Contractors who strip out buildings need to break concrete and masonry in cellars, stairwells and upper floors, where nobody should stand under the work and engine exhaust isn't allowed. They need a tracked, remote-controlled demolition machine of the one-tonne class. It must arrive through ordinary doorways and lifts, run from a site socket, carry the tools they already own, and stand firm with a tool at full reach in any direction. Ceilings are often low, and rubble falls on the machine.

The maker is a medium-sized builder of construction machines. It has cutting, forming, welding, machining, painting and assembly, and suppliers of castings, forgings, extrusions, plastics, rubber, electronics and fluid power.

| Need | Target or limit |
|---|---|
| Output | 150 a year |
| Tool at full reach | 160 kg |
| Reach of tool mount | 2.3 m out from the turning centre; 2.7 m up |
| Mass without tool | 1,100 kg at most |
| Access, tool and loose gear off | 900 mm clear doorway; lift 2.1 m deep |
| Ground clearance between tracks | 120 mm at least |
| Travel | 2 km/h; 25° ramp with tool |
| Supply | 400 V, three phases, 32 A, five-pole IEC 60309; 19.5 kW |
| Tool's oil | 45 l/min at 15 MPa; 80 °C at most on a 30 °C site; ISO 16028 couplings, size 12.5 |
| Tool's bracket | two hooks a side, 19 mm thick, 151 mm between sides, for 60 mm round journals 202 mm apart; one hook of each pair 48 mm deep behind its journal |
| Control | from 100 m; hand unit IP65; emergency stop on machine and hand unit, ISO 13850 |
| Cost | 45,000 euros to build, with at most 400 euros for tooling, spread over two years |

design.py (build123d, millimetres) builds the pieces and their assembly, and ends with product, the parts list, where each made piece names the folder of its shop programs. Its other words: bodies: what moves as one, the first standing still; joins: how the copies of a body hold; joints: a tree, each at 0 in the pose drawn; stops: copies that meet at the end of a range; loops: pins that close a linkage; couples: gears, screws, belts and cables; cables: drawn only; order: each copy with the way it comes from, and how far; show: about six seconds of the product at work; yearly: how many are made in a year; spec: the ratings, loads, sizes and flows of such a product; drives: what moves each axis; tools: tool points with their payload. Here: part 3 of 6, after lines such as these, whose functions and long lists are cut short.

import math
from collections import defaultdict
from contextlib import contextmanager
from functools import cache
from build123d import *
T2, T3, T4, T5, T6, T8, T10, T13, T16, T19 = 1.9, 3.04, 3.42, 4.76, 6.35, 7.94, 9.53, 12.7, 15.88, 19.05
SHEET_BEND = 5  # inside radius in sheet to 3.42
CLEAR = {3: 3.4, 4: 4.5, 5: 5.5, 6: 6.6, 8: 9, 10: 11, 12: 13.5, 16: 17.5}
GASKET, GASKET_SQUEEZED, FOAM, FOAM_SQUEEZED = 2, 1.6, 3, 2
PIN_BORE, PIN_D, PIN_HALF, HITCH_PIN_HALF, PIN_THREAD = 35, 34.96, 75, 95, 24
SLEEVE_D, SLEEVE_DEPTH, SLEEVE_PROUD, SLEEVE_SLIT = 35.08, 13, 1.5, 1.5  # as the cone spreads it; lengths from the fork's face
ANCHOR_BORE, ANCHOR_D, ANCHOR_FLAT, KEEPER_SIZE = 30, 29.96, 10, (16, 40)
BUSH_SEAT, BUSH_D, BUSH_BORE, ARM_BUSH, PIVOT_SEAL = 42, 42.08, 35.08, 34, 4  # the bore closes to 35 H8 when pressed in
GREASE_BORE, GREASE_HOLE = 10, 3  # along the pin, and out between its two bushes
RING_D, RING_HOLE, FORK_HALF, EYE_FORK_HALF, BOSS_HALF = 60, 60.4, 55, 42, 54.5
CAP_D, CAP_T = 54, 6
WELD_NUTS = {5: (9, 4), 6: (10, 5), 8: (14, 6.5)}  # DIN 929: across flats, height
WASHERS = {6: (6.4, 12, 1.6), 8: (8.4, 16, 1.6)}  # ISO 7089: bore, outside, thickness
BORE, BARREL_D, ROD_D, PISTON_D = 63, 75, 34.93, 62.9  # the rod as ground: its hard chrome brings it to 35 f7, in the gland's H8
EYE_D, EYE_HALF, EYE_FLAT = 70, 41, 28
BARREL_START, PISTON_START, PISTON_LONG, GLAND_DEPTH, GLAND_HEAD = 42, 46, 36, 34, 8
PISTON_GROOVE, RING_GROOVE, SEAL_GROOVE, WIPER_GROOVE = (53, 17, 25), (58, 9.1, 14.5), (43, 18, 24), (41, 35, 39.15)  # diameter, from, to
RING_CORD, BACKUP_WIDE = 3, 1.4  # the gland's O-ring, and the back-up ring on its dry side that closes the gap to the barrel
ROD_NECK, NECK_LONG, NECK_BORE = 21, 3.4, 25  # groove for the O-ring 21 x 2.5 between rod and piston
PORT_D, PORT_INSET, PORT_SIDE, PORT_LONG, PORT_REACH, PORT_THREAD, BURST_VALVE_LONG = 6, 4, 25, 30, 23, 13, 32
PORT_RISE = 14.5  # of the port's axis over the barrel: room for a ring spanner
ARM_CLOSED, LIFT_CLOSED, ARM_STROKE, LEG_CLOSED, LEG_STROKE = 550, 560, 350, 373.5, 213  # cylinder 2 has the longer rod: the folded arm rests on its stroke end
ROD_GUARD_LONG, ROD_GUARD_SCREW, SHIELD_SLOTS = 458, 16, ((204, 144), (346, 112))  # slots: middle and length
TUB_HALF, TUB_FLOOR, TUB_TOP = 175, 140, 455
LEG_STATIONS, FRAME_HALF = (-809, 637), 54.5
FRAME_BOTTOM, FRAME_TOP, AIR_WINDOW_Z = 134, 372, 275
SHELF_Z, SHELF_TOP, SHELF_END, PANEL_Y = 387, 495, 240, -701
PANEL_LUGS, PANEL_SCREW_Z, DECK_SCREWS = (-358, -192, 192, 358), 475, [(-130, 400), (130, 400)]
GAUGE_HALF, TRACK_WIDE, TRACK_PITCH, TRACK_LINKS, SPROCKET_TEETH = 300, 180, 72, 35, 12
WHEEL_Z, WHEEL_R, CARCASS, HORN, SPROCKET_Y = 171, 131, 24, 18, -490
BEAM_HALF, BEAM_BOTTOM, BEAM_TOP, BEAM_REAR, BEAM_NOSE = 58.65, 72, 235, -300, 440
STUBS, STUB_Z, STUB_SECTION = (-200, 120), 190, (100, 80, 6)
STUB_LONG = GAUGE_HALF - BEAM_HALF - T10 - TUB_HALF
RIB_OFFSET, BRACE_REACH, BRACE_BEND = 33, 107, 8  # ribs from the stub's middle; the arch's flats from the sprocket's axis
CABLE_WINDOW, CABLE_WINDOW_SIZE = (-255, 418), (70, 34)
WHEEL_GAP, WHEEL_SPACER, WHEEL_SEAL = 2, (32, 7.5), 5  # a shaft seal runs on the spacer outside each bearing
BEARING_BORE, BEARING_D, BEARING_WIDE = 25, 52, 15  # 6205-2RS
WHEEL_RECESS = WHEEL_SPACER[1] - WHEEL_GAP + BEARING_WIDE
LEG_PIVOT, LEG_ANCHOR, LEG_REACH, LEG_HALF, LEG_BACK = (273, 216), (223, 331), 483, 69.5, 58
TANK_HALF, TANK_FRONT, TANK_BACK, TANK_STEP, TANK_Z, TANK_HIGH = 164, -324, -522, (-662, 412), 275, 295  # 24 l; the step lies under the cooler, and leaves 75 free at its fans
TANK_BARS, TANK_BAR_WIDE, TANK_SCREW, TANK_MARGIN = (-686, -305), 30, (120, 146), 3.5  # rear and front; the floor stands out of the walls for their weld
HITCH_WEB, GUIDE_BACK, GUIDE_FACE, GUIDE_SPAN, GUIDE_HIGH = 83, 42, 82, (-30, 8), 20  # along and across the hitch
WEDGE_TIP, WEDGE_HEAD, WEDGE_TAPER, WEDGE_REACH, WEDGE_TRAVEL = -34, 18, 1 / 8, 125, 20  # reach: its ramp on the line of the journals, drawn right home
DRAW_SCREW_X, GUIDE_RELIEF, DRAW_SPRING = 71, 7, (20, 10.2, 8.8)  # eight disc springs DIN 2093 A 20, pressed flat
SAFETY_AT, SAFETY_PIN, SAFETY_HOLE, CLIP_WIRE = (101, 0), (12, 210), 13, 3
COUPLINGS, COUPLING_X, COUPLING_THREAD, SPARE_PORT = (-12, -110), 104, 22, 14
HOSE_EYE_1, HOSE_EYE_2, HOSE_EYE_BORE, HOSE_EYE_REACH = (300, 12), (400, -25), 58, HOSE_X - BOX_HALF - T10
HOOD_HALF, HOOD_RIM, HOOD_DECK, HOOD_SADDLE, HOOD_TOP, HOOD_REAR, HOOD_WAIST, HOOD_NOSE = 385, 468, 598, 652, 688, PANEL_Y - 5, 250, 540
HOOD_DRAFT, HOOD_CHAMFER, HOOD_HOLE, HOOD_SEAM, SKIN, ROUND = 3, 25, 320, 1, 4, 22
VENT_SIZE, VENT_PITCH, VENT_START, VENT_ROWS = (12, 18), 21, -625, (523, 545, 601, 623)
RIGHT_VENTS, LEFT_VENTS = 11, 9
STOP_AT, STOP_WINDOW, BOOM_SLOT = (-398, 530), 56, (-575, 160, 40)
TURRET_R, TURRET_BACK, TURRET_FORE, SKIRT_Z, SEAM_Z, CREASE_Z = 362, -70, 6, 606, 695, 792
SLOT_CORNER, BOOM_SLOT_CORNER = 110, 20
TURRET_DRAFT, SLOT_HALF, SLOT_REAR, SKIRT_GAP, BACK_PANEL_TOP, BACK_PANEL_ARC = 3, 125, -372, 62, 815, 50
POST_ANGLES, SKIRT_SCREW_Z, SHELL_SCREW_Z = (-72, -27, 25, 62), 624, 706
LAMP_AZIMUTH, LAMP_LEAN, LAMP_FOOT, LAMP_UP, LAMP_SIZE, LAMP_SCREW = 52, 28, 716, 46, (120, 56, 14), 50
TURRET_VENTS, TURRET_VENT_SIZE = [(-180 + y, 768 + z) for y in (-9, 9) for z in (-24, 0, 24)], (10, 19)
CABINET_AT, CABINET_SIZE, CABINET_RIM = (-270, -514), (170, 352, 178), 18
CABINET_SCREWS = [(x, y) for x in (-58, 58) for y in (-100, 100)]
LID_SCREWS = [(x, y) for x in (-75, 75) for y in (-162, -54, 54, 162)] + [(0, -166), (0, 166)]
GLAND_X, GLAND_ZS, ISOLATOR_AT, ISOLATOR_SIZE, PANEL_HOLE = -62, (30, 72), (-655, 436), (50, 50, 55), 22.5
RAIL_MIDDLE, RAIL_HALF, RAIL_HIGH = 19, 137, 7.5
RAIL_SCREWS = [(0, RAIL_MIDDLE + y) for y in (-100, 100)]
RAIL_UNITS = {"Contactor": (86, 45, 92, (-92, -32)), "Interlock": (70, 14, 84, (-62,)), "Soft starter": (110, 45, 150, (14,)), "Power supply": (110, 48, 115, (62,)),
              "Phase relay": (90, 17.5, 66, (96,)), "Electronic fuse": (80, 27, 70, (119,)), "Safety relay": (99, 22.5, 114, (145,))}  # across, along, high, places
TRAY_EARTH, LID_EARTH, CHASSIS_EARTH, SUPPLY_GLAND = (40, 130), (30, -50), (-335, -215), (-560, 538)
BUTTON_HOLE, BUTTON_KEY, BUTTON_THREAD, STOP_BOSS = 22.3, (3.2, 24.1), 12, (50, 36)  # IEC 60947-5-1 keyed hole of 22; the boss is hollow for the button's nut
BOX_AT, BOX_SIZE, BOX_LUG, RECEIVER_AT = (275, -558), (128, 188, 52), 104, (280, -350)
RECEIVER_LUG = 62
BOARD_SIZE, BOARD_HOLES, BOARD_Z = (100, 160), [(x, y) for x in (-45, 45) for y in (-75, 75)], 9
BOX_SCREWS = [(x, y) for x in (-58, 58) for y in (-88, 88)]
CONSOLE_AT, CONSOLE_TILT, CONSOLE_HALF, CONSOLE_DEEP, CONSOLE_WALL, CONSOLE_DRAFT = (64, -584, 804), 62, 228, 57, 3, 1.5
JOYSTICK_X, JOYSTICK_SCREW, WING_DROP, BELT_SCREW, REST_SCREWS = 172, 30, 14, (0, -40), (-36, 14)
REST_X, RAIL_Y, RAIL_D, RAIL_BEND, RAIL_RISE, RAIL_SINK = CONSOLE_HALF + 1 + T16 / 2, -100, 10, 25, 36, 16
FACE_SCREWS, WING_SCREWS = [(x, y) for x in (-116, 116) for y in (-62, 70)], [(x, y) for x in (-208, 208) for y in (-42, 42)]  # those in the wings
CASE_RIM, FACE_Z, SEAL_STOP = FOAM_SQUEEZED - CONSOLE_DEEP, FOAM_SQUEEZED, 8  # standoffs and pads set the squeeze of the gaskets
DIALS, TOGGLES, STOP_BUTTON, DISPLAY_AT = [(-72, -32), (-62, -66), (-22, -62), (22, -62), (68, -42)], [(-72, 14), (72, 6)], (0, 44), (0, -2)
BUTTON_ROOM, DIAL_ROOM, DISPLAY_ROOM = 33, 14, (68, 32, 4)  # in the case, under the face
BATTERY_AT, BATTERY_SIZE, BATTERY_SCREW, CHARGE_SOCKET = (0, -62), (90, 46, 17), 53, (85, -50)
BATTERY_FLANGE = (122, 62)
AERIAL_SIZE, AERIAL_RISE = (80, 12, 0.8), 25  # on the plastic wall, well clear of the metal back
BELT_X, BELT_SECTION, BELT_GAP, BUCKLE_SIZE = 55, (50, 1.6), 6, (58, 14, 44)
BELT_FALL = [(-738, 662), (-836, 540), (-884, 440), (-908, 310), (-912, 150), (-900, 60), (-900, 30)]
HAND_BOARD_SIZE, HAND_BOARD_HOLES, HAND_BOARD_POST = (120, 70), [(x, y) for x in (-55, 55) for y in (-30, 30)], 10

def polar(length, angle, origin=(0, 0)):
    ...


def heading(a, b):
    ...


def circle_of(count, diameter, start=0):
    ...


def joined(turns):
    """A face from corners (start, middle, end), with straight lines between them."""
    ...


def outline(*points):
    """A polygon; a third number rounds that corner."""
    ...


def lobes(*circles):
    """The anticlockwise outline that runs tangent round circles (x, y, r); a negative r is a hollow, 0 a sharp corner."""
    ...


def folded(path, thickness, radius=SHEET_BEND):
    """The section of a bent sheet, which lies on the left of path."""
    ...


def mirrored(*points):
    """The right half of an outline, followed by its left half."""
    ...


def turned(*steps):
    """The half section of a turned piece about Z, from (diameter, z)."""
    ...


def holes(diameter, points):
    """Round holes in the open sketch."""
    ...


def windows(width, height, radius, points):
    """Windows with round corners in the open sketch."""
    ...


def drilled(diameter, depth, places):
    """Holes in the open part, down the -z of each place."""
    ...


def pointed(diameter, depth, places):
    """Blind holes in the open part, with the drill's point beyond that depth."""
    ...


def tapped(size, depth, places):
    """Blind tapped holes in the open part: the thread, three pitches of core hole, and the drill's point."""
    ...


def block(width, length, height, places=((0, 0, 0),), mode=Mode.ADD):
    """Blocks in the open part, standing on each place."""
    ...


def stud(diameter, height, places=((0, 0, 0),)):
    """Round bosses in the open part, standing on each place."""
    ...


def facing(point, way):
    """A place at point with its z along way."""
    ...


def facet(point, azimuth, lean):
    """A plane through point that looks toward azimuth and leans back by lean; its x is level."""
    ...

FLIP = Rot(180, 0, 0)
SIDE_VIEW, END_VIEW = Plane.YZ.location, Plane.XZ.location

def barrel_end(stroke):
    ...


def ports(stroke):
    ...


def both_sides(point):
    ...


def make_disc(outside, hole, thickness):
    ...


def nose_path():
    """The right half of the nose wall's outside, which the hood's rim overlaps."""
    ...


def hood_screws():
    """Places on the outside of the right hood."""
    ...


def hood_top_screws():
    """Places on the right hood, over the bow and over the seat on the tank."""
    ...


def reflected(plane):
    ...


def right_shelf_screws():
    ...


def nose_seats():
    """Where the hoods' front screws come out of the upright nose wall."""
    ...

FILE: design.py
def make_hitch_wedge():
    """A tool has two hooks a side, 19 thick and open toward the link's end, which lie on the four journals. The screw drives the wedge in behind the hook
    at that end: its travel takes up backs of 47 to 49.5, in which the tilt cylinder's full push makes 260 MPa. At 1 in 8 it locks itself from a friction of 0.06,
    and the springs follow it 2.7 as it beds. Should the screw go, the safety pin in its slot keeps it in, and the hooks can move 2.5 of the 43 that would free them.
    With no tool on, it is drawn right home on its guide."""
    seat, top, heel = GUIDE_SPAN[1], GUIDE_SPAN[1] + WEDGE_HEAD, DRAW_SCREW_X - 12
    ramp = [(WEDGE_REACH + WEDGE_TAPER * y, y, 3) for y in (WEDGE_TIP, top)]
    with BuildPart() as wedge:
        with BuildSketch():
            add(outline((GUIDE_FACE, WEDGE_TIP, 3), *ramp, (heel, top, 2), (heel, seat, 2), (GUIDE_FACE - 3, seat), (GUIDE_FACE - 3, seat + 3, 1.4), (GUIDE_FACE, seat + 3, 1.4)))
            with Locations((SAFETY_AT[0], SAFETY_AT[1] - WEDGE_TRAVEL / 2)):
                SlotCenterToCenter(WEDGE_TRAVEL, SAFETY_HOLE + 1, rotation=90, mode=Mode.SUBTRACT)
        extrude(amount=T19)
        drilled(CLEAR[10], WEDGE_HEAD, [facing((DRAW_SCREW_X, top, T19 / 2), (0, 1, 0))])
    return wedge.part


def make_wedge_spring():
    outside, bore, high = DRAW_SPRING
    with BuildPart() as stack:
        revolve(turned((bore, 0), *((outside - 0.8 * (k % 2 == 0), high * k / 16) for k in range(17)), (bore, high)), Axis.Z)
    return stack.part


def make_safety_pin():
    """ISO 2341 B; z runs from under its head."""
    d, length = SAFETY_PIN
    with BuildPart() as pin:
        revolve(turned((0, 4), (18, 4), (20, 3), (20, 0), (d, 0), (d, 2 - length), (d - 3, -length), (0, -length)), Axis.Z)
        drilled(CLIP_WIRE + 0.2, d, [facing((d / 2, 0, 5.5 - length), (1, 0, 0))])
    return pin.part


def make_safety_clip():
    """DIN 11024: its straight leg lies on x, through the pin's hole."""
    with BuildPart() as clip:
        with BuildLine() as path:
            FilletPolyline((-16, 0), (42, 0), (42, 16), (26, 16), (14, 3.6), (0, 8.2), (-9, 3.8), (-17, 9), radius=5)
        with BuildSketch(Plane.YZ.offset(-16)):
            Circle(CLIP_WIRE / 2)
        sweep(path=path.line)
    return clip.part


def make_hose_eye():
    """x runs out from the arm's side."""
    with BuildPart() as eye:
        with BuildSketch():
            add(lobes((0, 26, 0), (0, -26, 0), (HOSE_EYE_REACH, 0, 36)))
            holes(HOSE_EYE_BORE, [(HOSE_EYE_REACH, 0)])
        extrude(amount=T6)
    return eye.part


def make_hose_grommet():
    with BuildPart() as grommet:
        revolve(turned((53, -2), (64, -2), (64, 0), (HOSE_EYE_BORE, 0), (HOSE_EYE_BORE, T6), (64, T6), (64, T6 + 2), (53, T6 + 2)), Axis.Z)
    return grommet.part


def make_bulkhead():
    inner = FORK_HALF + T8
    with BuildPart() as plate:
        with BuildSketch():
            add(outline((inner, 40), (inner, -145, 10), (140, -145, 15), (140, 40)))
            holes(COUPLING_THREAD, [(COUPLING_X, v) for v in COUPLINGS])
            holes(SPARE_PORT, [(COUPLING_X, sum(COUPLINGS) / 2)])
        extrude(amount=T10)
    return plate.part


def make_coupling_shield():
    with BuildPart() as shield:
        with BuildSketch():
            with Locations((65, 0)):
                RectangleRounded(150, 296, 12)
        extrude(amount=T5)
    return shield.part

def make_coupling():
    with BuildPart() as coupling:
        revolve(turned((12, -45), (19, -45), (19, -14), (COUPLING_THREAD, -14), (COUPLING_THREAD, 0), (24, 0), (24, 34), (36, 36), (36, 70), (32, 72), (32, 92), (12, 92)), Axis.Z)
        with BuildSketch():
            RegularPolygon(15, 6, major_radius=False)
            holes(12, [(0, 0)])
        extrude(amount=22)
    return coupling.part


# ---------------------------------------------------------------- covers

def rounded_block(facets, inset):
    """The solid behind all those facets, its edges rounded; inset gives the inside of a shell."""
    with BuildPart() as core:
        block(2000, 2400, 1000, [(0, 0, 400)])
        for point, azimuth, lean in facets:
            split(bisect_by=facet(point, azimuth, lean).offset(-ROUND), keep=Keep.BOTTOM)
        offset(amount=ROUND - inset, kind=Kind.ARC)
    return core.part


@cache
def hood_body(inset):
    """The right hood before trimming: the deck under the turret, the rear shoulder, and the saddle for the cable boom."""
    side, rear, middle = ((HOOD_HALF, 0, HOOD_RIM), 0, HOOD_DRAFT), ((0, HOOD_REAR - 36, HOOD_RIM), -90, HOOD_DRAFT), ((-70, 0, HOOD_RIM), 180, 10)
    deck = [side, middle, ((0, -600, HOOD_RIM), -90, HOOD_DRAFT), ((0, HOOD_NOSE, HOOD_RIM), 90, HOOD_DRAFT), ((HOOD_HALF, HOOD_WAIST, HOOD_RIM), HOOD_CHAMFER, HOOD_DRAFT),
            ((0, 0, HOOD_DECK), 0, 90), ((340, 0, HOOD_DECK), 0, 55), ((0, 383, HOOD_DECK), 90, 61)]
    shoulder = [side, rear, ((0, 0, HOOD_TOP), 0, 90), ((330, 0, HOOD_TOP), 0, 58), ((330, -440, HOOD_TOP), 90, 42), ((150, -480, HOOD_TOP), 116, 25), ((150, 0, HOOD_TOP), 180, 55)]
    saddle = [middle, rear, ((260, 0, HOOD_RIM), 0, HOOD_DRAFT), ((0, 0, HOOD_SADDLE), 0, 90), ((0, -476, HOOD_SADDLE), 90, 25)]
    with BuildPart() as body:
        for facets in (deck, shoulder, saddle):
            add(rounded_block(facets, inset))
    return body.part


def vents(lower_count):
    """(y, z) of the slots in a hood's side: two short rows above, two below."""
    return [(VENT_START + VENT_PITCH * k, z) for z, count in zip(VENT_ROWS, (lower_count, lower_count, 9, 9)) for k in range(count)]


def make_hood(slots, window=None):
    y, length, half = BOOM_SLOT
    with BuildPart() as hood:
        add(hood_body(0))
        add(hood_body(SKIN), mode=Mode.SUBTRACT)
        block(1000, 2000, 500, [(500 + HOOD_SEAM / 2, HOOD_REAR + 1000, HOOD_RIM)], Mode.INTERSECT)
        with BuildSketch(Plane.XY.offset(HOOD_RIM)):
            Circle(HOOD_HOLE)
            with Locations((0, y)):
                RectangleRounded(2 * half, length, BOOM_SLOT_CORNER)
        extrude(amount=300, mode=Mode.SUBTRACT)
        with BuildSketch(Plane.YZ.offset(HOOD_HALF)):
            with Locations(*slots):
                SlotOverall(VENT_SIZE[1], VENT_SIZE[0], rotation=90)
            if window:
                with Locations(window):
                    RectangleRounded(STOP_WINDOW, STOP_WINDOW, 8)
        extrude(amount=-20, mode=Mode.SUBTRACT)
        drilled(CLEAR[8], 2 * SKIN, [p.offset(1).location for p in hood_screws()])
        drilled(CLEAR[6], 2 * SKIN, [p.offset(1).location for p in hood_top_screws()])
    return hood.part


def make_right_hood():
    return make_hood(vents(RIGHT_VENTS))


def make_left_hood():
    with BuildPart() as hood:
        add(mirror(make_hood(vents(LEFT_VENTS), STOP_AT), Plane.YZ, mode=Mode.PRIVATE))
    return hood.part


def on_turret(angle, z, radius=TURRET_R):
    """A plane on the turret's wall; angle 0 is to the right, 90 ahead."""
    return facet((*polar(radius, angle, (0, TURRET_FORE if math.sin(math.radians(angle)) > 0 else TURRET_BACK)), z), angle, 0)


def lamp_seats():
    return [facet(on_turret(a, LAMP_FOOT).origin, a, LAMP_LEAN).location * Pos(0, LAMP_UP) for a in (LAMP_AZIMUTH, 180 - LAMP_AZIMUTH)]


def shell_screws():
    return [on_turret(a, SHELL_SCREW_Z) for angle in (POST_ANGLES[0], POST_ANGLES[2]) for a in (angle, 180 - angle)]


@cache
def turret_body(inset):
    """The turret's top before trimming: an oval wall, a shoulder that dips forward, a crown, and a flat for each lamp."""
    middle, straight, below = (TURRET_BACK + TURRET_FORE) / 2, TURRET_FORE - TURRET_BACK, 60
    crease = Plane(Pos(0, middle, CREASE_Z) * Rot(-4, 0, 0))
    crown = [facet((0, -200, 892), 90, 88), facet((0, 60, 876), 90, 73), facet((0, 335, 765), 90, 40)]
    with BuildPart() as body:
        with BuildSketch(Plane((0, middle, SEAM_Z - below))):
            SlotCenterToCenter(straight, 2 * (TURRET_R - ROUND + below * math.tan(math.radians(TURRET_DRAFT))), rotation=90)
        extrude(amount=300, taper=TURRET_DRAFT)
        for rise in (-200, 140):
            with BuildSketch(crease.offset(rise)):
                SlotCenterToCenter(straight, 2 * (TURRET_R - ROUND - 1.6 * rise), rotation=90)
        loft(ruled=True, mode=Mode.INTERSECT)
        for plane in crown + [Plane(seat) for seat in lamp_seats()]:
            split(bisect_by=plane.offset(-ROUND), keep=Keep.BOTTOM)
        offset(amount=ROUND - inset, kind=Kind.ARC)
    return body.part


def arm_slot():
    return outline(*mirrored((SLOT_HALF, SLOT_REAR, SLOT_CORNER), (SLOT_HALF, 420)))


def make_turret_top():
    with BuildPart() as top:
        add(turret_body(0))
        add(turret_body(SKIN), mode=Mode.SUBTRACT)
        split(bisect_by=Plane.XY.offset(SEAM_Z), keep=Keep.TOP)
        extrude(arm_slot(), 1000, mode=Mode.SUBTRACT)
        with BuildSketch(Plane.YZ.offset(TURRET_R)):
            with Locations(*TURRET_VENTS):
                SlotOverall(TURRET_VENT_SIZE[1], TURRET_VENT_SIZE[0], rotation=90)
        extrude(amount=-45, mode=Mode.SUBTRACT)
        drilled(CLEAR[6], 2 * SKIN, [p.location for p in shell_screws()])
        drilled(CLEAR[5], 2 * SKIN, [seat * Pos(x, 0, 1) for seat in lamp_seats() for x in (-LAMP_SCREW, LAMP_SCREW)])
        drilled(12, 2 * SKIN, [seat * Pos(0, 0, 1) for seat in lamp_seats()])
    return top.part


def rolled(radius, rear_from, fore_to):
    """The outside of a skirt in plan, from that angle on the rear arc to that on the front arc."""
    points = [polar(radius, rear_from, (0, TURRET_BACK)), (radius, TURRET_BACK), (radius, TURRET_FORE), polar(radius, fore_to, (0, TURRET_FORE))]
    return [(points[0], polar(radius, rear_from / 2, (0, TURRET_BACK)), points[1]), (points[2], polar(radius, fore_to / 2, (0, TURRET_FORE)), points[3])]


def make_right_skirt():
    arcs = (POST_ANGLES[0] - 4, math.degrees(math.acos(SKIRT_GAP / TURRET_R)))
    with BuildPart() as skirt:
        extrude(Plane.XY.offset(SKIRT_Z) * joined(rolled(TURRET_R, *arcs) + [arc[::-1] for arc in rolled(TURRET_R - T2, *arcs)[::-1]]), SEAM_Z - SKIRT_Z - 1)
        drilled(CLEAR[6], 2 * T2, [on_turret(a, SKIRT_SCREW_Z).offset(0.5).location for a in POST_ANGLES])
    return skirt.part


def make_left_skirt():
    with BuildPart() as skirt:
        add(mirror(make_right_skirt(), Plane.YZ, mode=Mode.PRIVATE))
    return skirt.part


def back_panel_screws():
    return [on_turret(a, z, TURRET_R + 0.1 + T2) for a in (POST_ANGLES[0], 180 - POST_ANGLES[0]) for z in (SKIRT_SCREW_Z, SHELL_SCREW_Z)]


def make_turret_back():
    """It laps over the skirts and the top."""
    inner, outer = ([polar(r, a - 90, (0, TURRET_BACK)) for a in (-BACK_PANEL_ARC, 0, BACK_PANEL_ARC)] for r in (TURRET_R + 0.1, TURRET_R + 0.1 + T2))
    with BuildPart() as panel:
        extrude(Plane.XY.offset(SKIRT_Z) * joined([outer, inner[::-1]]), BACK_PANEL_TOP - SKIRT_Z)
        fillet([e for e in panel.edges().group_by(Axis.Z)[-1] if e.length < 2 * T2], 16)
        drilled(CLEAR[6], 2 * T2, [p.offset(0.5).location for p in back_panel_screws()])
    return panel.part


def make_lamp():
    with BuildPart() as lamp:
        with BuildSketch():
            RectangleRounded(*LAMP_SIZE[:2], 8)
            holes(CLEAR[5], both_sides((LAMP_SCREW, 0)))
        extrude(amount=LAMP_SIZE[2])
    return lamp.part


def make_lamp_guard():
    with BuildPart() as guard:
        with BuildSketch():
            RectangleRounded(LAMP_SIZE[0] + 6, LAMP_SIZE[1] + 10, 8)
            with GridLocations(0, 14, 1, 4):
                SlotOverall(82, 8, mode=Mode.SUBTRACT)
            holes(CLEAR[5], both_sides((LAMP_SCREW, 0)))
        extrude(amount=T3)
    return guard.part


# ---------------------------------------------------------------- electrics

def make_cabinet_tray():
    width, length, high = CABINET_SIZE
    with BuildPart() as tray:
        extrude(Plane.YZ * folded([(-length / 2, high), (-length / 2, 0), (length / 2, 0), (length / 2, high)], T3), width / 2 - T3, both=True)
        drilled(CLEAR[6], T3, [(*p, T3) for p in CABINET_SCREWS])
        drilled(CLEAR[5], T3, [(*p, T3) for p in RAIL_SCREWS])
        drilled(CLEAR[6], T3, [facing((TRAY_EARTH[0], -length / 2, TRAY_EARTH[1]), (0, -1, 0))])
        drilled(25.5, T3, [facing((GLAND_X, length / 2, z), (0, 1, 0)) for z in GLAND_ZS])
    return tray.part


def cabinet_wall(*openings):
    """openings: a diameter, and its place as (y, z) on the machine."""
    _, length, high = CABINET_SIZE
    with BuildPart() as side:
        with BuildSketch():
            add(outline(*mirrored((length / 2, 0, SHEET_BEND + T3), (length / 2, high))))
            for diameter, (y, z) in openings:
                holes(diameter, [(y - CABINET_AT[1], z - SHELF_Z - T4)])
        extrude(amount=T3)
    return side.part


def make_cabinet_side():
    return cabinet_wall((32.5, SUPPLY_GLAND))


def make_cabinet_front():
    return cabinet_wall((STOP_BOSS[1], STOP_AT), (PANEL_HOLE, ISOLATOR_AT))


def make_stop_boss():
    """It brings the stop button's head out beyond the hood."""
    return make_disc(*STOP_BOSS, T10)


def button_hole(point):
    """The keyed hole for a 22 operator, in the open sketch."""
    wide, over = BUTTON_KEY
    holes(BUTTON_HOLE, [point])
    windows(wide, 6, 0.5, [(point[0], point[1] + over - BUTTON_HOLE / 2 - 3)])


def make_stop_plate():
    with BuildPart() as plate:
        with BuildSketch():
            Circle(STOP_BOSS[0] / 2 - 2)
            button_hole((0, 0))
        extrude(amount=T3)
    return plate.part


def make_cabinet_frame(thickness, screw):
    with BuildPart() as frame:
        with BuildSketch():
            RectangleRounded(*CABINET_SIZE[:2], 2)
            windows(*(side - 2 * CABINET_RIM for side in CABINET_SIZE[:2]), 6, [(0, 0)])
            holes(screw, LID_SCREWS)
        extrude(amount=thickness)
    return frame.part


def make_cabinet_rim():
    return make_cabinet_frame(T6, 5)


def make_cabinet_gasket():
    return make_cabinet_frame(GASKET, CLEAR[5])


def make_cabinet_lid():
    with BuildPart() as lid:
        with BuildSketch():
            RectangleRounded(*CABINET_SIZE[:2], 2)
            holes(CLEAR[5], LID_SCREWS)
            holes(CLEAR[6], [LID_EARTH])
        extrude(amount=T5)
    return lid.part


def make_isolator():
    """z runs from the cabinet's wall inward."""
    with BuildPart() as isolator:
        block(*ISOLATOR_SIZE)
        drilled(22, 12, [FLIP])
    return isolator.part


def make_isolator_handle():
    with BuildPart() as handle:
        revolve(turned((0, -12), (22, -12), (22, 0), (46, 0), (46, 6), (40, 8), (38, 18), (0, 18)), Axis.Z)
        with BuildSketch(Plane.XY.offset(18)):
            SlotOverall(34, 10)
        extrude(amount=16)
        drilled(7, 10, [facing((0, 5, 26), (0, 1, 0))])  # for a padlock
    return handle.part


def make_gland_fitting(thread, cable):
    with BuildPart() as gland:
        revolve(turned((cable, -8), (thread, -8), (thread, 0), (thread + 8, 0), (thread + 8, 14), (thread, 20), (cable, 20)), Axis.Z)
    return gland.part


def make_gland_nut(size, flats):
    with BuildPart() as nut:
        with BuildSketch():
            RegularPolygon(flats / 2, 6, major_radius=False)
            holes(size, [(0, 0)])
        extrude(amount=4.5)
    return nut.part


def make_earth_terminal():
    with BuildPart() as terminal:
        extrude(lobes((0, 0, 6), (18, 0, 2.5)), 1)
        block(11, 6, 6, [(17.5, 0, 0)])  # crimp
        drilled(6.4, 1, [(0, 0, 1)])
    return terminal.part


def make_din_rail():
    """EN 60715 top-hat rail, 35 x 7.5."""
    with BuildPart() as rail:
        extrude(Plane.XZ * outline(*mirrored((13.5, 0), (13.5, RAIL_HIGH - 1), (17.5, RAIL_HIGH - 1), (17.5, RAIL_HIGH), (12.5, RAIL_HIGH), (12.5, 1))), RAIL_HALF, both=True)
        drilled(CLEAR[5], 1, [(x, y - RAIL_MIDDLE, 1) for x, y in RAIL_SCREWS])
    return rail.part


def make_rail_unit(name):
    """Switchgear that clips on the rail; z = 0 is the rail's top."""
    across, along, high, _ = RAIL_UNITS[name]
    with BuildPart() as unit:
        extrude(Plane.XZ * outline(*mirrored((17.5, 0), (17.5, -1), (16.9, -1), (18, -4), (20, -4), (20, 0), (across / 2, 0), (across / 2, 0.7 * high), (across / 4, 0.7 * high), (across / 4, high))), along / 2, both=True)
    return unit.part


def make_stop_button():
    with BuildPart() as button:
        revolve(turned((0, -30), (19, -30), (19, -BUTTON_THREAD), (22, -BUTTON_THREAD), (22, 0), (30, 0), (30, 7), (18, 7), (18, 11), (36, 11), (36, 16), (26, 21), (0, 22)), Axis.Z)
        block(BUTTON_KEY[0] - 0.3, 3, 2, [(0, 11, -2)])
    return button.part


def make_board_box():
    width, length, high = BOX_SIZE
    with BuildPart() as box:
        with BuildSketch():
            RectangleRounded(width, length, 6)
        extrude(amount=high)
        block(24, 2 * BOX_LUG + 16, 4)
        block(width - 6, length - 6, high, [(0, 0, 3)], Mode.SUBTRACT)
        stud(10, high, [(*p, 0) for p in BOX_SCREWS])
        stud(7, BOARD_Z, [(*p, 0) for p in BOARD_HOLES])
        drilled(4, 12, [(*p, high) for p in BOX_SCREWS])
        drilled(3, 7, [(*p, BOARD_Z) for p in BOARD_HOLES])
        drilled(CLEAR[6], 4, [(0, y, 4) for y in (-BOX_LUG, BOX_LUG)])
        drilled(22, 3, [facing((x, s * length / 2, 32), (0, s, 0)) for x in (-30, 30) for s in (-1, 1)])
    return box.part


def make_box_lid():
    with BuildPart() as lid:
        with BuildSketch():
            RectangleRounded(*BOX_SIZE[:2], 6)
            holes(CLEAR[4], BOX_SCREWS)
        extrude(amount=4)
    return lid.part


def make_board(size, points):
    with BuildPart() as board:
        with BuildSketch():
            Rectangle(*size)
            holes(3.2, points)
        extrude(amount=1.6)
    return board.part


def make_valve_board():
    return make_board(BOARD_SIZE, BOARD_HOLES)


def make_console_board():
    return make_board(HAND_BOARD_SIZE, HAND_BOARD_HOLES)


def make_receiver():
    with BuildPart() as receiver:
        block(90, 104, 50)
        block(24, 140, 4)
        stud(10, 90, [(25, 30, 50)])
        drilled(CLEAR[6], 4, [(0, y, 4) for y in (-RECEIVER_LUG, RECEIVER_LUG)])
    return receiver.part


# ---------------------------------------------------------------- console and plugs

CONSOLE = Pos(*CONSOLE_AT) * Rot(CONSOLE_TILT, 0, 0)


def console_outline(inset=0):
    side = CONSOLE_HALF - inset
    return outline(*mirrored((90 - inset / 7, inset - 98, 80 - inset), (side, 0.75 * inset - 58, 40 - inset), (side, 58 - 0.58 * inset, 36 - inset), (160 - inset / 4, 96 - inset, 50 - inset)))


def face_outline(inset=0):
    return outline(*mirrored((85 - inset / 7, inset - 84, 30 - inset), (128 - inset, 0.75 * inset - 72, 8 - inset), (128 - inset, 82 - inset, 8 - inset)))


def joystick_screws():
    return [(s * JOYSTICK_X, y) for s in (-1, 1) for y in (-JOYSTICK_SCREW, JOYSTICK_SCREW)]


def console_body(inset):
    """The wings, and the raised middle that carries the face."""
    with BuildPart() as body:
        extrude(Plane.XY.offset(CASE_RIM) * console_outline(inset), -CASE_RIM - WING_DROP - inset, taper=CONSOLE_DRAFT)
        fillet(body.edges().group_by(Axis.Z)[-1], 6 - inset)
        extrude(Plane.XY.offset(-WING_DROP - inset) * face_outline(inset - 2), WING_DROP, taper=CONSOLE_DRAFT)
        _, wings, top = body.faces().filter_by(Plane.XY).sort_by(Axis.Z)
        fillet(wings.inner_wires()[0].edges() + top.edges(), 1.5)
    return body.part


def make_console_case():
    under = -WING_DROP - CONSOLE_WALL
    with BuildPart() as case:
        add(console_body(0))
        add(console_body(CONSOLE_WALL), mode=Mode.SUBTRACT)
        with BuildSketch(Plane.XY.offset(under)):
            with Locations(*joystick_screws()):
                Circle(4)
        extrude(amount=-7, taper=CONSOLE_DRAFT)
        fillet(case.edges(Select.LAST).group_by(Axis.Z)[-1], 1)
        stud(SEAL_STOP, FACE_Z, [(*p, 0) for p in FACE_SCREWS])
        with BuildSketch(Plane.XY.offset(-WING_DROP - 10)):
            for diameter, points in ((36.5, both_sides((JOYSTICK_X, 0))), (2.8, joystick_screws()), (CLEAR[4], FACE_SCREWS + WING_SCREWS), (BUTTON_ROOM, [STOP_BUTTON]), (DIAL_ROOM, DIALS + TOGGLES)):
                with Locations(*points):
                    Circle(diameter / 2)
            with Locations(DISPLAY_AT):
                RectangleRounded(*DISPLAY_ROOM)
        extrude(amount=WING_DROP + 10 + FACE_Z, mode=Mode.SUBTRACT)
    return case.part


def make_back_gasket():
    """Under the case's rim."""
    with BuildPart() as gasket:
        with BuildSketch():
            add(console_outline())
            add(console_outline(7), mode=Mode.SUBTRACT)
        extrude(amount=FOAM)
    return gasket.part


def make_face_gasket():
    with BuildPart() as gasket:
        with BuildSketch():
            add(face_outline())
            for diameter, points in ((SEAL_STOP + 0.4, FACE_SCREWS), (BUTTON_ROOM, [STOP_BUTTON]), (DIAL_ROOM, DIALS + TOGGLES)):
                holes(diameter, points)
            windows(*DISPLAY_ROOM, [DISPLAY_AT])
        extrude(amount=FOAM)
    return gasket.part


def battery_flange():
    half, high = (side / 2 for side in BATTERY_FLANGE)
    return outline(*mirrored((half - 12, -high, 6), (half, -12, 10), (half, 12, 10), (half - 12, high, 6)))


def make_battery_gasket():
    with BuildPart() as gasket:
        with BuildSketch():
            add(battery_flange())
            windows(BATTERY_SIZE[0] + 0.4, BATTERY_SIZE[1] + 0.4, 3, [(0, 0)])
            holes(SEAL_STOP + 0.4, both_sides((BATTERY_SCREW, 0)))
        extrude(amount=FOAM)
    return gasket.part


def rest_screws():
    return [p for y in REST_SCREWS for p in both_sides((REST_X, y))]


def make_console_back():
    with BuildPart() as back:
        with BuildSketch():
            add(console_outline())
            with Locations((0, sum(REST_SCREWS) / 2)):
                RectangleRounded(2 * REST_X + T16, 70, 5)
            holes(CLEAR[4], FACE_SCREWS + WING_SCREWS + rest_screws())
            holes(CLEAR[3], HAND_BOARD_HOLES)
            windows(BATTERY_SIZE[0] + 1, BATTERY_SIZE[1] + 1, 3, [BATTERY_AT])
            holes(3, both_sides((BATTERY_SCREW, BATTERY_AT[1])))
            holes(8, [CHARGE_SOCKET])
        extrude(amount=T3)
    return back.part


def make_console_rest():
    """x is the console's y, and y its z; the foot stands on the hood."""
    slope = math.radians(CONSOLE_TILT)
    foot = [((HOOD_TOP - CONSOLE_AT[2] - z * math.cos(slope)) / math.sin(slope), z, 4) for z in (-WING_DROP, -110)]
    with BuildPart() as rest:
        with BuildSketch():
            add(outline((24, -CONSOLE_DEEP), (24, -22, 10), (-60, -WING_DROP, 40), *foot, (-50, -100, 8), (-50, -CONSOLE_DEEP, 3)))
            holes(8, [BELT_SCREW])
        extrude(amount=T16)
        tapped(4, 9, [facing((y, -CONSOLE_DEEP, T16 / 2), (0, -1, 0)) for y in REST_SCREWS])
        pointed(RAIL_D + 0.1, RAIL_SINK, [facing((RAIL_Y, -WING_DROP, T16 / 2), (0, 1, 0))])
    return rest.part


def make_console_face():
    with BuildPart() as face:
        with BuildSketch():
            add(face_outline())
            windows(64, 28, 2, [DISPLAY_AT])
            button_hole(STOP_BUTTON)
            holes(10, DIALS)
            holes(6, TOGGLES)
            holes(CLEAR[4], FACE_SCREWS)
        extrude(amount=T5)
    return face.part


def make_console_rail():
    with BuildPart() as rail:
        with BuildLine(Plane.XZ) as path:
            FilletPolyline(*mirrored((REST_X, -RAIL_SINK), (REST_X, RAIL_RISE)), radius=RAIL_BEND)
        with BuildSketch(Plane((REST_X, 0, -RAIL_SINK))):
            Circle(RAIL_D / 2)
        sweep(path=path.line)
    return rail.part


def make_joystick():
    with BuildPart() as stick:
        revolve(turned((0, -35), (36, -35), (36, 0), (50, 0), (50, 8), (40, 14), (42, 18), (32, 24), (34, 28), (22, 36), (26, 50), (36, 78), (34, 88), (22, 94), (0, 94)), Axis.Z)
        with BuildSketch():
            RectangleRounded(58, 72, 20)
            holes(4, [(0, -JOYSTICK_SCREW), (0, JOYSTICK_SCREW)])
        extrude(amount=4)
        stud(9, 3, [(x, 0, 94) for x in (-5.5, 5.5)])  # hold-to-run buttons
    return stick.part


def make_dial():
    with BuildPart() as dial:
        revolve(turned((0, -20), (8.5, -20), (8.5, -6), (10, -6), (10, 0), (26, 0), (26, 5), (20, 7), (18, 18), (0, 18)), Axis.Z)
        block(5, 24, 13, [(0, 0, 7)])
    return dial.part


def make_toggle():
    with BuildPart() as toggle:
        revolve(turned((0, -16), (5, -16), (5, -6), (6, -6), (6, 0), (12, 0), (12, 4), (4, 6), (6, 18), (0, 19)), Axis.Z)
    return toggle.part


def make_display():
    with BuildPart() as display:
        block(72, 36, 2)
        block(60, 24, 12, [(0, 0, -12)])
    return display.part


def make_battery():
    """It goes in through the console's back, and is screwed on by its flange."""
    with BuildPart() as battery:
        with BuildSketch():
            RectangleRounded(*BATTERY_SIZE[:2], 3)
        extrude(amount=BATTERY_SIZE[2])
        with BuildSketch():
            add(battery_flange())
        extrude(amount=-3)
        stud(SEAL_STOP, FOAM_SQUEEZED, both_sides((BATTERY_SCREW, 0)))
        drilled(CLEAR[3], FOAM_SQUEEZED + 3, [(*p, FOAM_SQUEEZED) for p in both_sides((BATTERY_SCREW, 0))])
    return battery.part


def make_charge_socket():
    with BuildPart() as socket:
        revolve(turned((0, -14), (6.5, -14), (6.5, -5), (8, -5), (8, 0), (12, 0), (12, 6), (0, 6)), Axis.Z)
    return socket.part


def make_aerial():
    with BuildPart() as aerial:
        block(*AERIAL_SIZE)
    return aerial.part


def make_standoff(size, length):
    with BuildPart() as standoff:
        with BuildSketch():
            RegularPolygon({3: 2.75, 4: 3.5}[size], 6, major_radius=False)
            holes(size, [(0, 0)])
        extrude(amount=length)
    return standoff.part


def make_wing_screw():
    with BuildPart() as screw:
        revolve(turned((0, -16), (8, -16), (8, 0), (20, 0), (16, 20), (0, 20)), Axis.Z)
        with BuildSketch(Plane.XY.offset(14)):
            SlotOverall(56, 12)
        extrude(amount=12)
    return screw.part


def make_belt_bracket():
    with BuildPart() as bracket:
        with BuildSketch():
            add(lobes((0, 0, 18), (95, 0, 10)))
            holes(CLEAR[8], [(0, 0)])
            with Locations((66, 0)):
                SlotOverall(BELT_SECTION[0] + 4, 6, mode=Mode.SUBTRACT)
        extrude(amount=T3)
    return bracket.part


def make_belt():
    """Buckled, it hangs doubled over the console's rail. To be worn, its tail is threaded through both brackets and buckled round the waist."""
    (width, thickness), (_, y, z) = BELT_SECTION, (CONSOLE * Pos(0, RAIL_Y, RAIL_RISE - WING_DROP)).position
    bight = RAIL_D / 2 + thickness
    over = [(y - 10, z - bight), (y + bight, z - bight), (y + bight, z + bight), (y - 18, z + bight)]
    with BuildPart() as belt:
        extrude(Plane.YZ * folded([*BELT_FALL[::-1], *over, *((u - BELT_GAP, v + BELT_GAP) for u, v in BELT_FALL)], thickness, RAIL_D / 2), width / 2, both=True)
    return belt.part


def make_belt_buckle():
    """A cam buckle, in which both ends of the belt lie."""
    (y, z), (width, thickness) = BELT_FALL[-1], BELT_SECTION
    with BuildPart() as buckle:
        block(*BUCKLE_SIZE, [(0, y - BELT_GAP / 2, z - 20)])
        fillet(buckle.edges().filter_by(Axis.Y), 5)
        block(width, thickness, BUCKLE_SIZE[2], [(0, y - thickness / 2, z), (0, y - BELT_GAP + thickness / 2, z + BELT_GAP)], Mode.SUBTRACT)
    return buckle.part


def make_plug_body():
    """IEC 60309, 32 A, five poles: z runs from the cable toward the pins."""
    with BuildPart() as plug:
        revolve(turned((0, 50), (66, 50), (72, 110), (72, 128), (63.4, 128), (63.4, 174), (57, 174), (57, 130), (0, 130)), Axis.Z)
        stud(6, 36, [(*p, 130) for p in circle_of(5, 30)])
    return plug.part


def make_socket():
    with BuildPart() as socket:
        revolve(turned((21, -18), (32, -18), (36, 0), (58, 4), (72, 90), (72, 150), (63.8, 150), (63.8, 108), (0, 108), (0, 50), (21, 50)), Axis.Z)
        stud(78, 6, [(0, 0, 150)])  # sprung lid
        block(16, 30, 26, [(42, 0, 130)])
    return socket.part


def make_trailing_plug():
    with BuildPart() as plug:
        add([make_plug_cap(), make_plug_body()])
    return plug.part


def make_plug_cap():
    with BuildPart() as cap:
        revolve(turned((21, -18), (32, -18), (36, 0), (56, 4), (66, 20), (66, 50), (21, 50)), Axis.Z)
    return cap.part


def make_plug_ring():
    with BuildPart() as ring:
        revolve(turned((72, 110), (92, 110), (96, 114), (96, 134), (92, 138), (72, 138)), Axis.Z)
    return ring.part


# ---------------------------------------------------------------- standard fasteners

def make_hex_bolt(size, length):
    flats, high = {6: (10, 4), 8: (13, 5.3), 10: (16, 6.4), 12: (18, 7.5), 16: (24, 10)}[size]
    with BuildPart() as bolt:
        with BuildSketch():
            RegularPolygon(flats / 2, 6, major_radius=False)
        extrude(amount=high)
        stud(size, length, [FLIP])
    return bolt.part


def make_grease_bolt():
    with BuildPart() as bolt:
        add(make_hex_bolt(16, 30))
        stud(8, 3, [(0, 0, 10)])
        drilled(GREASE_HOLE, 43, [(0, 0, 13)])
    return bolt.part


def make_screw(size, length, head, socket):
    """head: (diameter, z) up its side; socket: across flats."""
    with BuildPart() as screw:
        revolve(turned((0, -length), (size, -length), *head, (0, head[-1][1])), Axis.Z)
        with BuildSketch(Plane.XY.offset(head[-1][1])):
            RegularPolygon(socket / 2, 6, major_radius=False)
        extrude(amount=-0.35 * size, mode=Mode.SUBTRACT)
    return screw.part


def make_cap_screw(size, length):
    d, socket = {3: (5.5, 2.5), 4: (7, 3), 5: (8.5, 4), 6: (10, 5), 8: (13, 6), 10: (16, 8), 12: (18, 10)}[size]
    return make_screw(size, length, [(size, 0), (d, 0), (d, size)], socket)


def make_button_screw(size, length):
    d, socket = {3: (5.7, 2), 4: (7.6, 2.5), 5: (9.5, 3), 6: (10.5, 4), 8: (14, 5), 10: (17.5, 6)}[size]
    return make_screw(size, length, [(size, 0), (d, 0), (d, 0.1 * size), (0.85 * d, 0.35 * size), (1.25 * socket, 0.55 * size)], socket)


def make_countersunk_screw(size, length):
    return make_screw(size, length, [(size, -0.62 * size), (2.24 * size, 0)], {6: 4, 12: 8}[size])


def make_tapping_screw(size, length):
    return make_screw(size, length, [(size, 0), (1.95 * size, 0), (1.95 * size, 0.5 * size), (1.4 * size, 0.75 * size)], 0.7 * size)


def make_washer(size):
    bore, outside, thickness = WASHERS[size]
    with BuildPart() as washer:
        stud(outside, thickness)
        drilled(bore, thickness, [(0, 0, thickness)])
    return washer.part


def make_weld_nut(size):
    flats, high = WELD_NUTS[size]
    with BuildPart() as nut:
        with BuildSketch():
            RegularPolygon(flats / 2, 6, major_radius=False)
            holes(size, [(0, 0)])
        extrude(amount=high)
    return nut.part


def make_lock_nut(size):
    flats, high, whole = {5: (8, 4.7, 6.2), 6: (10, 5.2, 7), 10: (16, 8.4, 11.4)}[size]
    with BuildPart() as nut:
        with BuildSketch():
            RegularPolygon(flats / 2, 6, major_radius=False)
            holes(size, [(0, 0)])
        extrude(amount=high)
        revolve(turned((size, high), (0.94 * flats, high), (0.8 * flats, whole), (size, whole)), Axis.Z)
    return nut.part


# ---------------------------------------------------------------- the build: where each copy goes, in the order of assembly

places, bodies, joins, joints, loops, stops, couples, drives, order = defaultdict(list), defaultdict(list), [], [], [], [], [], [], []
benches, flows, forks = [order], [], []  # a fork: its place, and the two pieces that take its pin
UP, DOWN, RIGHT, LEFT, AHEAD, BEHIND = (0, 0, 1), (0, 0, -1), (1, 0, 0), (-1, 0, 0), (0, 1, 0), (0, -1, 0)
PRESSURE, RELIEF = 18, 21  # MPa at the pump, and at the port relief valves
PUSH, RAM_SPEEDS = PRESSURE * math.pi * BORE ** 2 / 4, {"Arm": 100, "Lift": 100, "Leg": 65}  # N; mm a second on 19 and 12 l/min. A cylinder pulls with 69 % of its push
RAM_LENGTHS = {"Arm": (ARM_CLOSED, ARM_STROKE), "Lift": (LIFT_CLOSED, ARM_STROKE), "Leg": (LEG_CLOSED, LEG_STROKE)}


def spot(place, *point):
    return [round(v, 3) for v in (place * Pos(*point)).position]


def way_of(place, way=UP):
    return [round(v, 6) + 0 for v in (place * Pos(*way)).position - place.position]


def fit(body, name, place, way=None, travel=60, step=None, **held):
    """One step: a copy, or a list of copies, comes in from way. held names its joins, as weld=[...] or press=[...]."""
    copies = []
    for at in place if isinstance(place, list) else [place]:
        places[name].append(at)
        copies.append(f"{name}-{len(places[name])}")
    bodies[body] += copies
    joins.extend([copy, other, kind] for copy in copies for kind, others in held.items() for other in others)
    benches[-1].append({"put": copies, **({"from": list(way), "travel": travel} if way else {}), **(step or {})})
    return copies if isinstance(place, list) else copies[0]


def fit_along(body, name, place, travel=60, side=UP, **more):
    """The same, along the copy's own axis."""
    return fit(body, name, place, way_of(place[0] if isinstance(place, list) else place, side), travel, **more)


def fit_on_washer(body, screw, size, place):
    fit_along(body, f"Washer M{size}", place, 40)
    fit_along(body, screw, place * Pos(0, 0, WASHERS[size][2]), 40)


def fit_unit(parts, way=None, travel=0, step=None):
    """The fixed and the moving part of a bought unit go in together."""
    copies = [fit(body, name, place, way, travel, step) for body, name, place in parts]
    del benches[-1][1 - len(parts):]
    benches[-1][-1]["put"] = copies
    return copies


@contextmanager
def aside(name, way=None, travel=0, **step):
    """A group that is built on a bench, and then goes in as one."""
    benches.append([])
    yield
    steps = benches.pop()
    benches[-1] += [{"group": name, "steps": steps}, {"put": ["@" + name], **({"from": list(way), "travel": travel} if way else {}), **step}]


def hinge(name, on, moves, place, span=None, side=UP, **more):
    joints.append({"name": name, "type": "hinge", "on": on, "moves": moves, "at": spot(place, 0, 0, 0), "axis": way_of(place, side),
                   **({"range": [round(v, 2) for v in span]} if span else {}), **more})


def loop(first, second, place):
    loops.append({"between": [first, second], "at": spot(place, 0, 0, 0), "axis": way_of(place)})


def drive(joint, by, rated, speed):
    """Peak is what it holds before a port relief opens. A cylinder's brake is the oil behind the counterbalance valves of its section"""
    drives.append({"joint": joint, "by": list(by), "rated": round(rated, -1), "peak": round(rated * RELIEF / PRESSURE, -1), "speed": speed, "brake": True})


def axis(name, on, moves, place, angles, pairs, side=UP):
    """A hinge that a cylinder works: it ends at those angles, where the piston meets the base and the gland."""
    hinge(name, on, moves, place, sorted(angles), side)
    stops.extend({"joint": name, "at": round(angle, 2), "between": pair} for angle, pair in zip(angles, pairs))


def link_at(view, point, angle=0):
    return view * Pos(*point) * Rot(0, 0, angle)


def lying(link, start, height):
    """A plate between a link's sides, its underside at that height."""
    return link * Pos(start, height) * Rot(-90, 0, 0)


def cheeks(link, half, thickness):
    return link * Pos(0, 0, -half - thickness), link * Pos(0, 0, half)


def ends(place):
    return place * FLIP, place


def fit_rings(body, name, link, point, half, sides):
    rings = [fit_along(body, name, end * Pos(0, 0, half), weld=[side]) for end, side in zip(ends(link * Pos(*point)), sides)]
    forks.append((link * Pos(*point), rings))
    return rings


def fit_bushes(body, link, point, boss, half=BOSS_HALF):
    for end in ends(link * Pos(*point)):
        fit_along(body, "Arm bush", end * Pos(0, 0, half - PIVOT_SEAL - ARM_BUSH), press=[boss])
        fit_along(body, "Pivot seal", end * Pos(0, 0, half - PIVOT_SEAL), 20, press=[boss])


def fit_pin(body, place, name="Pin", half=PIN_HALF, side=UP, approach=None):
    """It goes in from that side, which takes the grease gun. Each bolt, at 200 Nm, drives a cone sleeve home: that locks the pin in its fork."""
    _, eyes = min(forks, key=lambda fork: (fork[0].position - place.position).length)
    place, eyes = (place, eyes) if side == UP else (place * FLIP, eyes[::-1])
    if approach:
        fit(body, name, place, step={"path": [[v * (2 * half + 10) for v in way_of(place)], approach]})
    else:
        fit_along(body, name, place, 2 * half + 10)
    for end, eye, bolt in zip(ends(place), eyes, ("Bolt M16x30", "Grease bolt")):
        fit_along(body, "Cone sleeve", end * Pos(0, 0, half), 18, press=[eye])
        fit_along(body, "Pin cap", end * Pos(0, 0, half + SLEEVE_PROUD), 10)
        fit_along(body, bolt, end * Pos(0, 0, half + SLEEVE_PROUD + CAP_T), 33)


rams = {}  # each cylinder's frame: z from the base pin to the rod, x toward the ports

def build_cylinder(name, kind, view, base, end, hand, on, moved):
    """Builds one cylinder on the open bench, with its hinge, its slide and the loop that its rod closes."""
    closed, stroke = RAM_LENGTHS[kind]
    tube, rod, out = name + " barrel", name + " rod", math.dist(base, end) - closed
    foot, head = link_at(view, base, heading(base, end)), link_at(view, end, heading(end, base))
    ram = rams[name] = foot * Plane((0, 0, 0), x_dir=(0, hand, 0), z_dir=(1, 0, 0)).location
    at_gland, at_piston = ram * Pos(0, 0, barrel_end(stroke) - GLAND_DEPTH), ram * Pos(0, 0, PISTON_START + out)
    barrel = fit(tube, "Leg barrel" if kind == "Leg" else "Arm barrel", ram)
    bottom = fit_along(tube, "Cylinder base", ram, side=DOWN, weld=[barrel])
    eye = fit_along(tube, "Eye", foot, side=LEFT, weld=[bottom])
    mouths = [ram * Pos(BARREL_D / 2 + PORT_RISE, 0, z + 2 - PORT_REACH) for z in ports(stroke)]
    fit_along(tube, "Port block", mouths, side=RIGHT, weld=[barrel])
    if kind == "Leg":
        fit_along(tube, "Guard lug", ram * Rot(90, 0, 0) * Pos(0, 0, -T10), side=RIGHT, weld=[barrel])
    if name == "cylinder 4":
        for at, side in zip(cheeks(ram * Plane.ZX.location, BARREL_D / 2, T3), (DOWN, UP)):
            fit_along(tube, "Barrel shield", at, side=side, weld=[barrel])
    fit_bushes(tube, foot, (0, 0), eye, EYE_HALF)
    fit_along(tube, "Burst valve", mouths, 15, DOWN)
    with aside(name + " rod set", way_of(ram), stroke + 100):
        bar = fit(rod, kind + " rod", ram * Pos(0, 0, out))
        rod_eye = fit_along(rod, "Eye", head, side=LEFT, weld=[bar])
        pad = ram * Pos(-EYE_D / 2, 0, closed + out) * Rot(0, -90, 0)
        if name in ("cylinder 2", "cylinder 4"):
            fit_along(rod, "Guard pad", pad, weld=[rod_eye])
        fit_bushes(rod, head, (0, 0), rod_eye, EYE_HALF)
        with aside(name + " gland", way_of(ram, DOWN), stroke + 100):
            gland = fit(tube, "Gland", at_gland)
            fit_along(tube, "Rod seal", at_gland, 30)
            fit_along(tube, "Wiper", at_gland, 15)
            fit_along(tube, "Backup ring", at_gland * Pos(0, 0, RING_GROOVE[2] - BACKUP_WIDE), 20, DOWN)
            fit_along(tube, "Gland O ring", at_gland * Pos(0, 0, (sum(RING_GROOVE[1:]) - BACKUP_WIDE) / 2), 20, DOWN)
        fit_along(rod, "Rod O ring", at_piston * Pos(0, 0, PISTON_LONG - NECK_LONG / 2), 45, DOWN)
        piston = fit_along(rod, "Piston", at_piston, 45, DOWN)  # set with high-strength threadlocker
        fit_along(rod, "Piston seal", at_piston, 35, DOWN)
    if name in ("cylinder 2", "cylinder 4"):
        fit_along(rod, "Rod guard", pad * Pos(0, 0, T10))
        fit_along(rod, "Screw M8x12", [pad * Pos(0, y, T10 + T3) for y in (-ROD_GUARD_SCREW, ROD_GUARD_SCREW)], 20)
    hinge(name + " swing", on, tube, foot)
    joints.append({"name": name, "type": "slide", "on": tube, "moves": rod, "at": spot(at_gland, 0, 0, 0), "axis": way_of(ram), "range": [round(-out, 2), round(stroke - out, 2)]})
    stops.extend({"joint": name, "at": at, "between": [piston, stop]} for at, stop in zip(joints[-1]["range"], (bottom, gland)))
    loop(rod, moved, head)
    for mouth, room in zip(mouths, (spot(ram, 29.5, 0, ports(stroke)[0]), spot(at_gland, 24, 0, -5))):
        flows.append({"of": "oil", "bar": 10 * PRESSURE, "in": spot(mouth, 0, 0, 3), "out": room, "bore": 3})
    drive(name, (barrel, bar), PUSH, RAM_SPEEDS[kind])
    return [piston, bottom], [piston, gland]


# The chassis weldment
tub_floor = fit("frame", "Tub floor", Pos(0, 0, TUB_FLOOR))
tub_sides = [fit("frame", "Tub side", at, way, weld=[tub_floor]) for at, way in zip(cheeks(SIDE_VIEW, TUB_HALF - T6, T6), (LEFT, RIGHT))]
for name, y in zip(("Tank bar", "Front tank bar"), TANK_BARS):
    fit("frame", name, Pos(0, y, TANK_Z - T13), UP, 250, weld=tub_sides)
END_FRAMES = [Pos(0, y, 0) * Rot(0, 0, turn) * END_VIEW for y, turn in zip(LEG_STATIONS, (0, 180))]  # z points away from the machine
leg_bosses = []


def anchor_places(frame):
    """x points to the middle of the frame."""
    return [frame * Pos(*point) * Rot(0, 0, turn) for point, turn in zip(both_sides(LEG_ANCHOR), (180, 0))]


for end, frame in zip(("rear", "front"), END_FRAMES):
    with aside(end + " end frame", way_of(frame), 60):  # welded, and bored lying flat, before it is welded to the tub
        inner = fit("frame", "Inner end plate", frame * Pos(0, 0, -FRAME_HALF), weld=[*tub_sides, tub_floor])
        ties = fit_along("frame", "End tie", [lying(frame, -125, z) for z in (FRAME_BOTTOM + 6, FRAME_TOP - T6 - 6)], side=BEHIND, weld=[inner])
        outer = fit_along("frame", "End plate", frame * Pos(0, 0, FRAME_HALF - T13), weld=ties)
        leg_bosses += [(frame, point, fit_along("frame", "Leg boss", frame * Pos(*point, -BOSS_HALF), 120, weld=[inner, outer])) for point in both_sides(LEG_PIVOT)]
        fit_along("frame", "Pin keeper", [at * Pos(ANCHOR_FLAT + 0.2, 0, -FRAME_HALF - T6) for at in anchor_places(frame)], side=DOWN, weld=[inner])
TRACK_SIDES, ribs = {"left": -1, "right": 1}, []
for hand, tub_side in zip(TRACK_SIDES.values(), tub_sides):
    beam, between = Pos(hand * GAUGE_HALF, 0, 0) * SIDE_VIEW, SIDE_VIEW * Pos(0, 0, hand * (TUB_HALF + STUB_LONG / 2) - STUB_LONG / 2)
    inner_at, outer_at = cheeks(beam, BEAM_HALF, T10)[hand < 0], cheeks(beam, BEAM_HALF, T6)[hand > 0]
    stubs = fit("frame", "Track stub", [between * Pos(y, STUB_Z) for y in STUBS], (hand, 0, 0), weld=[tub_side])
    ribs.append([])
    for y, stub in zip(STUBS, stubs):
        upright = Plane((hand * TUB_HALF, y, 0), x_dir=(hand, 0, 0), z_dir=(0, -hand, 0)).location
        ribs[-1] += fit("frame", "Stub rib", [upright * Pos(0, 0, s * RIB_OFFSET - T10 / 2) for s in (-1, 1)], (hand, 0, 0), weld=[tub_side, stub])
    ribs[-1].append(fit("frame", "Tub brace", cheeks(SIDE_VIEW, TUB_HALF, T8)[hand > 0], (hand, 0, 0), weld=[tub_side]))
    brace = fit("frame", "Motor brace", between, (hand, 0, 0), weld=[tub_side])
    inner = fit("frame", "Track inner plate", inner_at, (hand, 0, 0), weld=[*stubs, brace])
    top = fit("frame", "Track top", lying(beam, BEAM_REAR, BEAM_TOP - T6), (hand, 0, 0), weld=[inner])
    webs = fit("frame", "Track bulkhead", [Pos(hand * GAUGE_HALF, y, WHEEL_Z) * END_VIEW for y in (BEAM_REAR + 20, T13)], (hand, 0, 0), weld=[inner])
    fit("frame", "Track outer plate", outer_at, (hand, 0, 0), weld=[top, *webs])
fit("frame", "Seat rail", Pos(0, 0, TUB_TOP), UP, weld=[tub_sides[1]])
fit("frame", "Seat rail", Pos(0, 0, TUB_TOP) * Rot(0, 0, 180), UP, weld=[tub_sides[0]])
shelves = [fit("frame", name, Pos(), way, weld=[side, *under]) for name, way, side, under in zip(("Left shelf", "Right shelf"), (LEFT, RIGHT), tub_sides, ribs)]
REAR_PANEL = Pos(0, PANEL_Y, 0) * END_VIEW
for shelf, points, turn, lugs in zip(shelves, ([(CABINET_AT[0] + x, CABINET_AT[1] + y) for x, y in CABINET_SCREWS], right_shelf_screws()), (reflected, lambda plane: plane), (PANEL_LUGS[:2], PANEL_LUGS[2:])):
    fit("frame", "Weld nut M6", [Pos(*p, SHELF_Z) * FLIP for p in points], DOWN, 20, weld=[shelf])
    fit_along("frame", "Weld nut M8", [turn(plane).offset(-SKIN - T4).location * FLIP for plane in hood_screws()[:-1]], 20, weld=[shelf])
    fit("frame", "Panel lug", [REAR_PANEL * Pos(x, 0, -T10) for x in lugs], BEHIND, 20, weld=[shelf])
nose_wall = fit("frame", "Nose wall", Pos(), UP, 120, weld=shelves)
for seat in nose_seats():
    fit_along("frame", "Screw pad", seat * Pos(0, 0, -T10), 20, DOWN, weld=[nose_wall])
NOSE_WALL = Pos(0, nose_path()[1][1], 0) * Rot(0, 0, 180) * END_VIEW
fit("frame", "Weld nut M6", [NOSE_WALL * Pos(*p, -T4) * FLIP for p in DECK_SCREWS], BEHIND, 20, weld=[nose_wall])
for frame, point, boss in leg_bosses:
    fit_bushes("frame", frame, point, boss)
for at, way in zip(cheeks(SIDE_VIEW, TUB_HALF - T6, T6), (LEFT, RIGHT)):
    fit("frame", "Window grommet", at * Pos(*CABLE_WINDOW), way, 20)


def build_wheel(body, hub, place, half, axle_name):
    axle = fit_along("frame", axle_name, place, 130)
    for end in ends(place):
        at = end * Pos(0, 0, half - WHEEL_RECESS)
        inner, outer = fit_unit([("frame", "Bearing inner ring", at), (body, "Bearing outer ring", at)], way_of(end), 30)
        joins.extend([[inner, axle, "press"], [outer, hub, "press"]])
        fit_along(body, "Wheel seal", end * Pos(0, 0, half - WHEEL_SEAL), 20, press=[hub])
        fit_along("frame", "Wheel spacer", at * Pos(0, 0, BEARING_WIDE), 20)
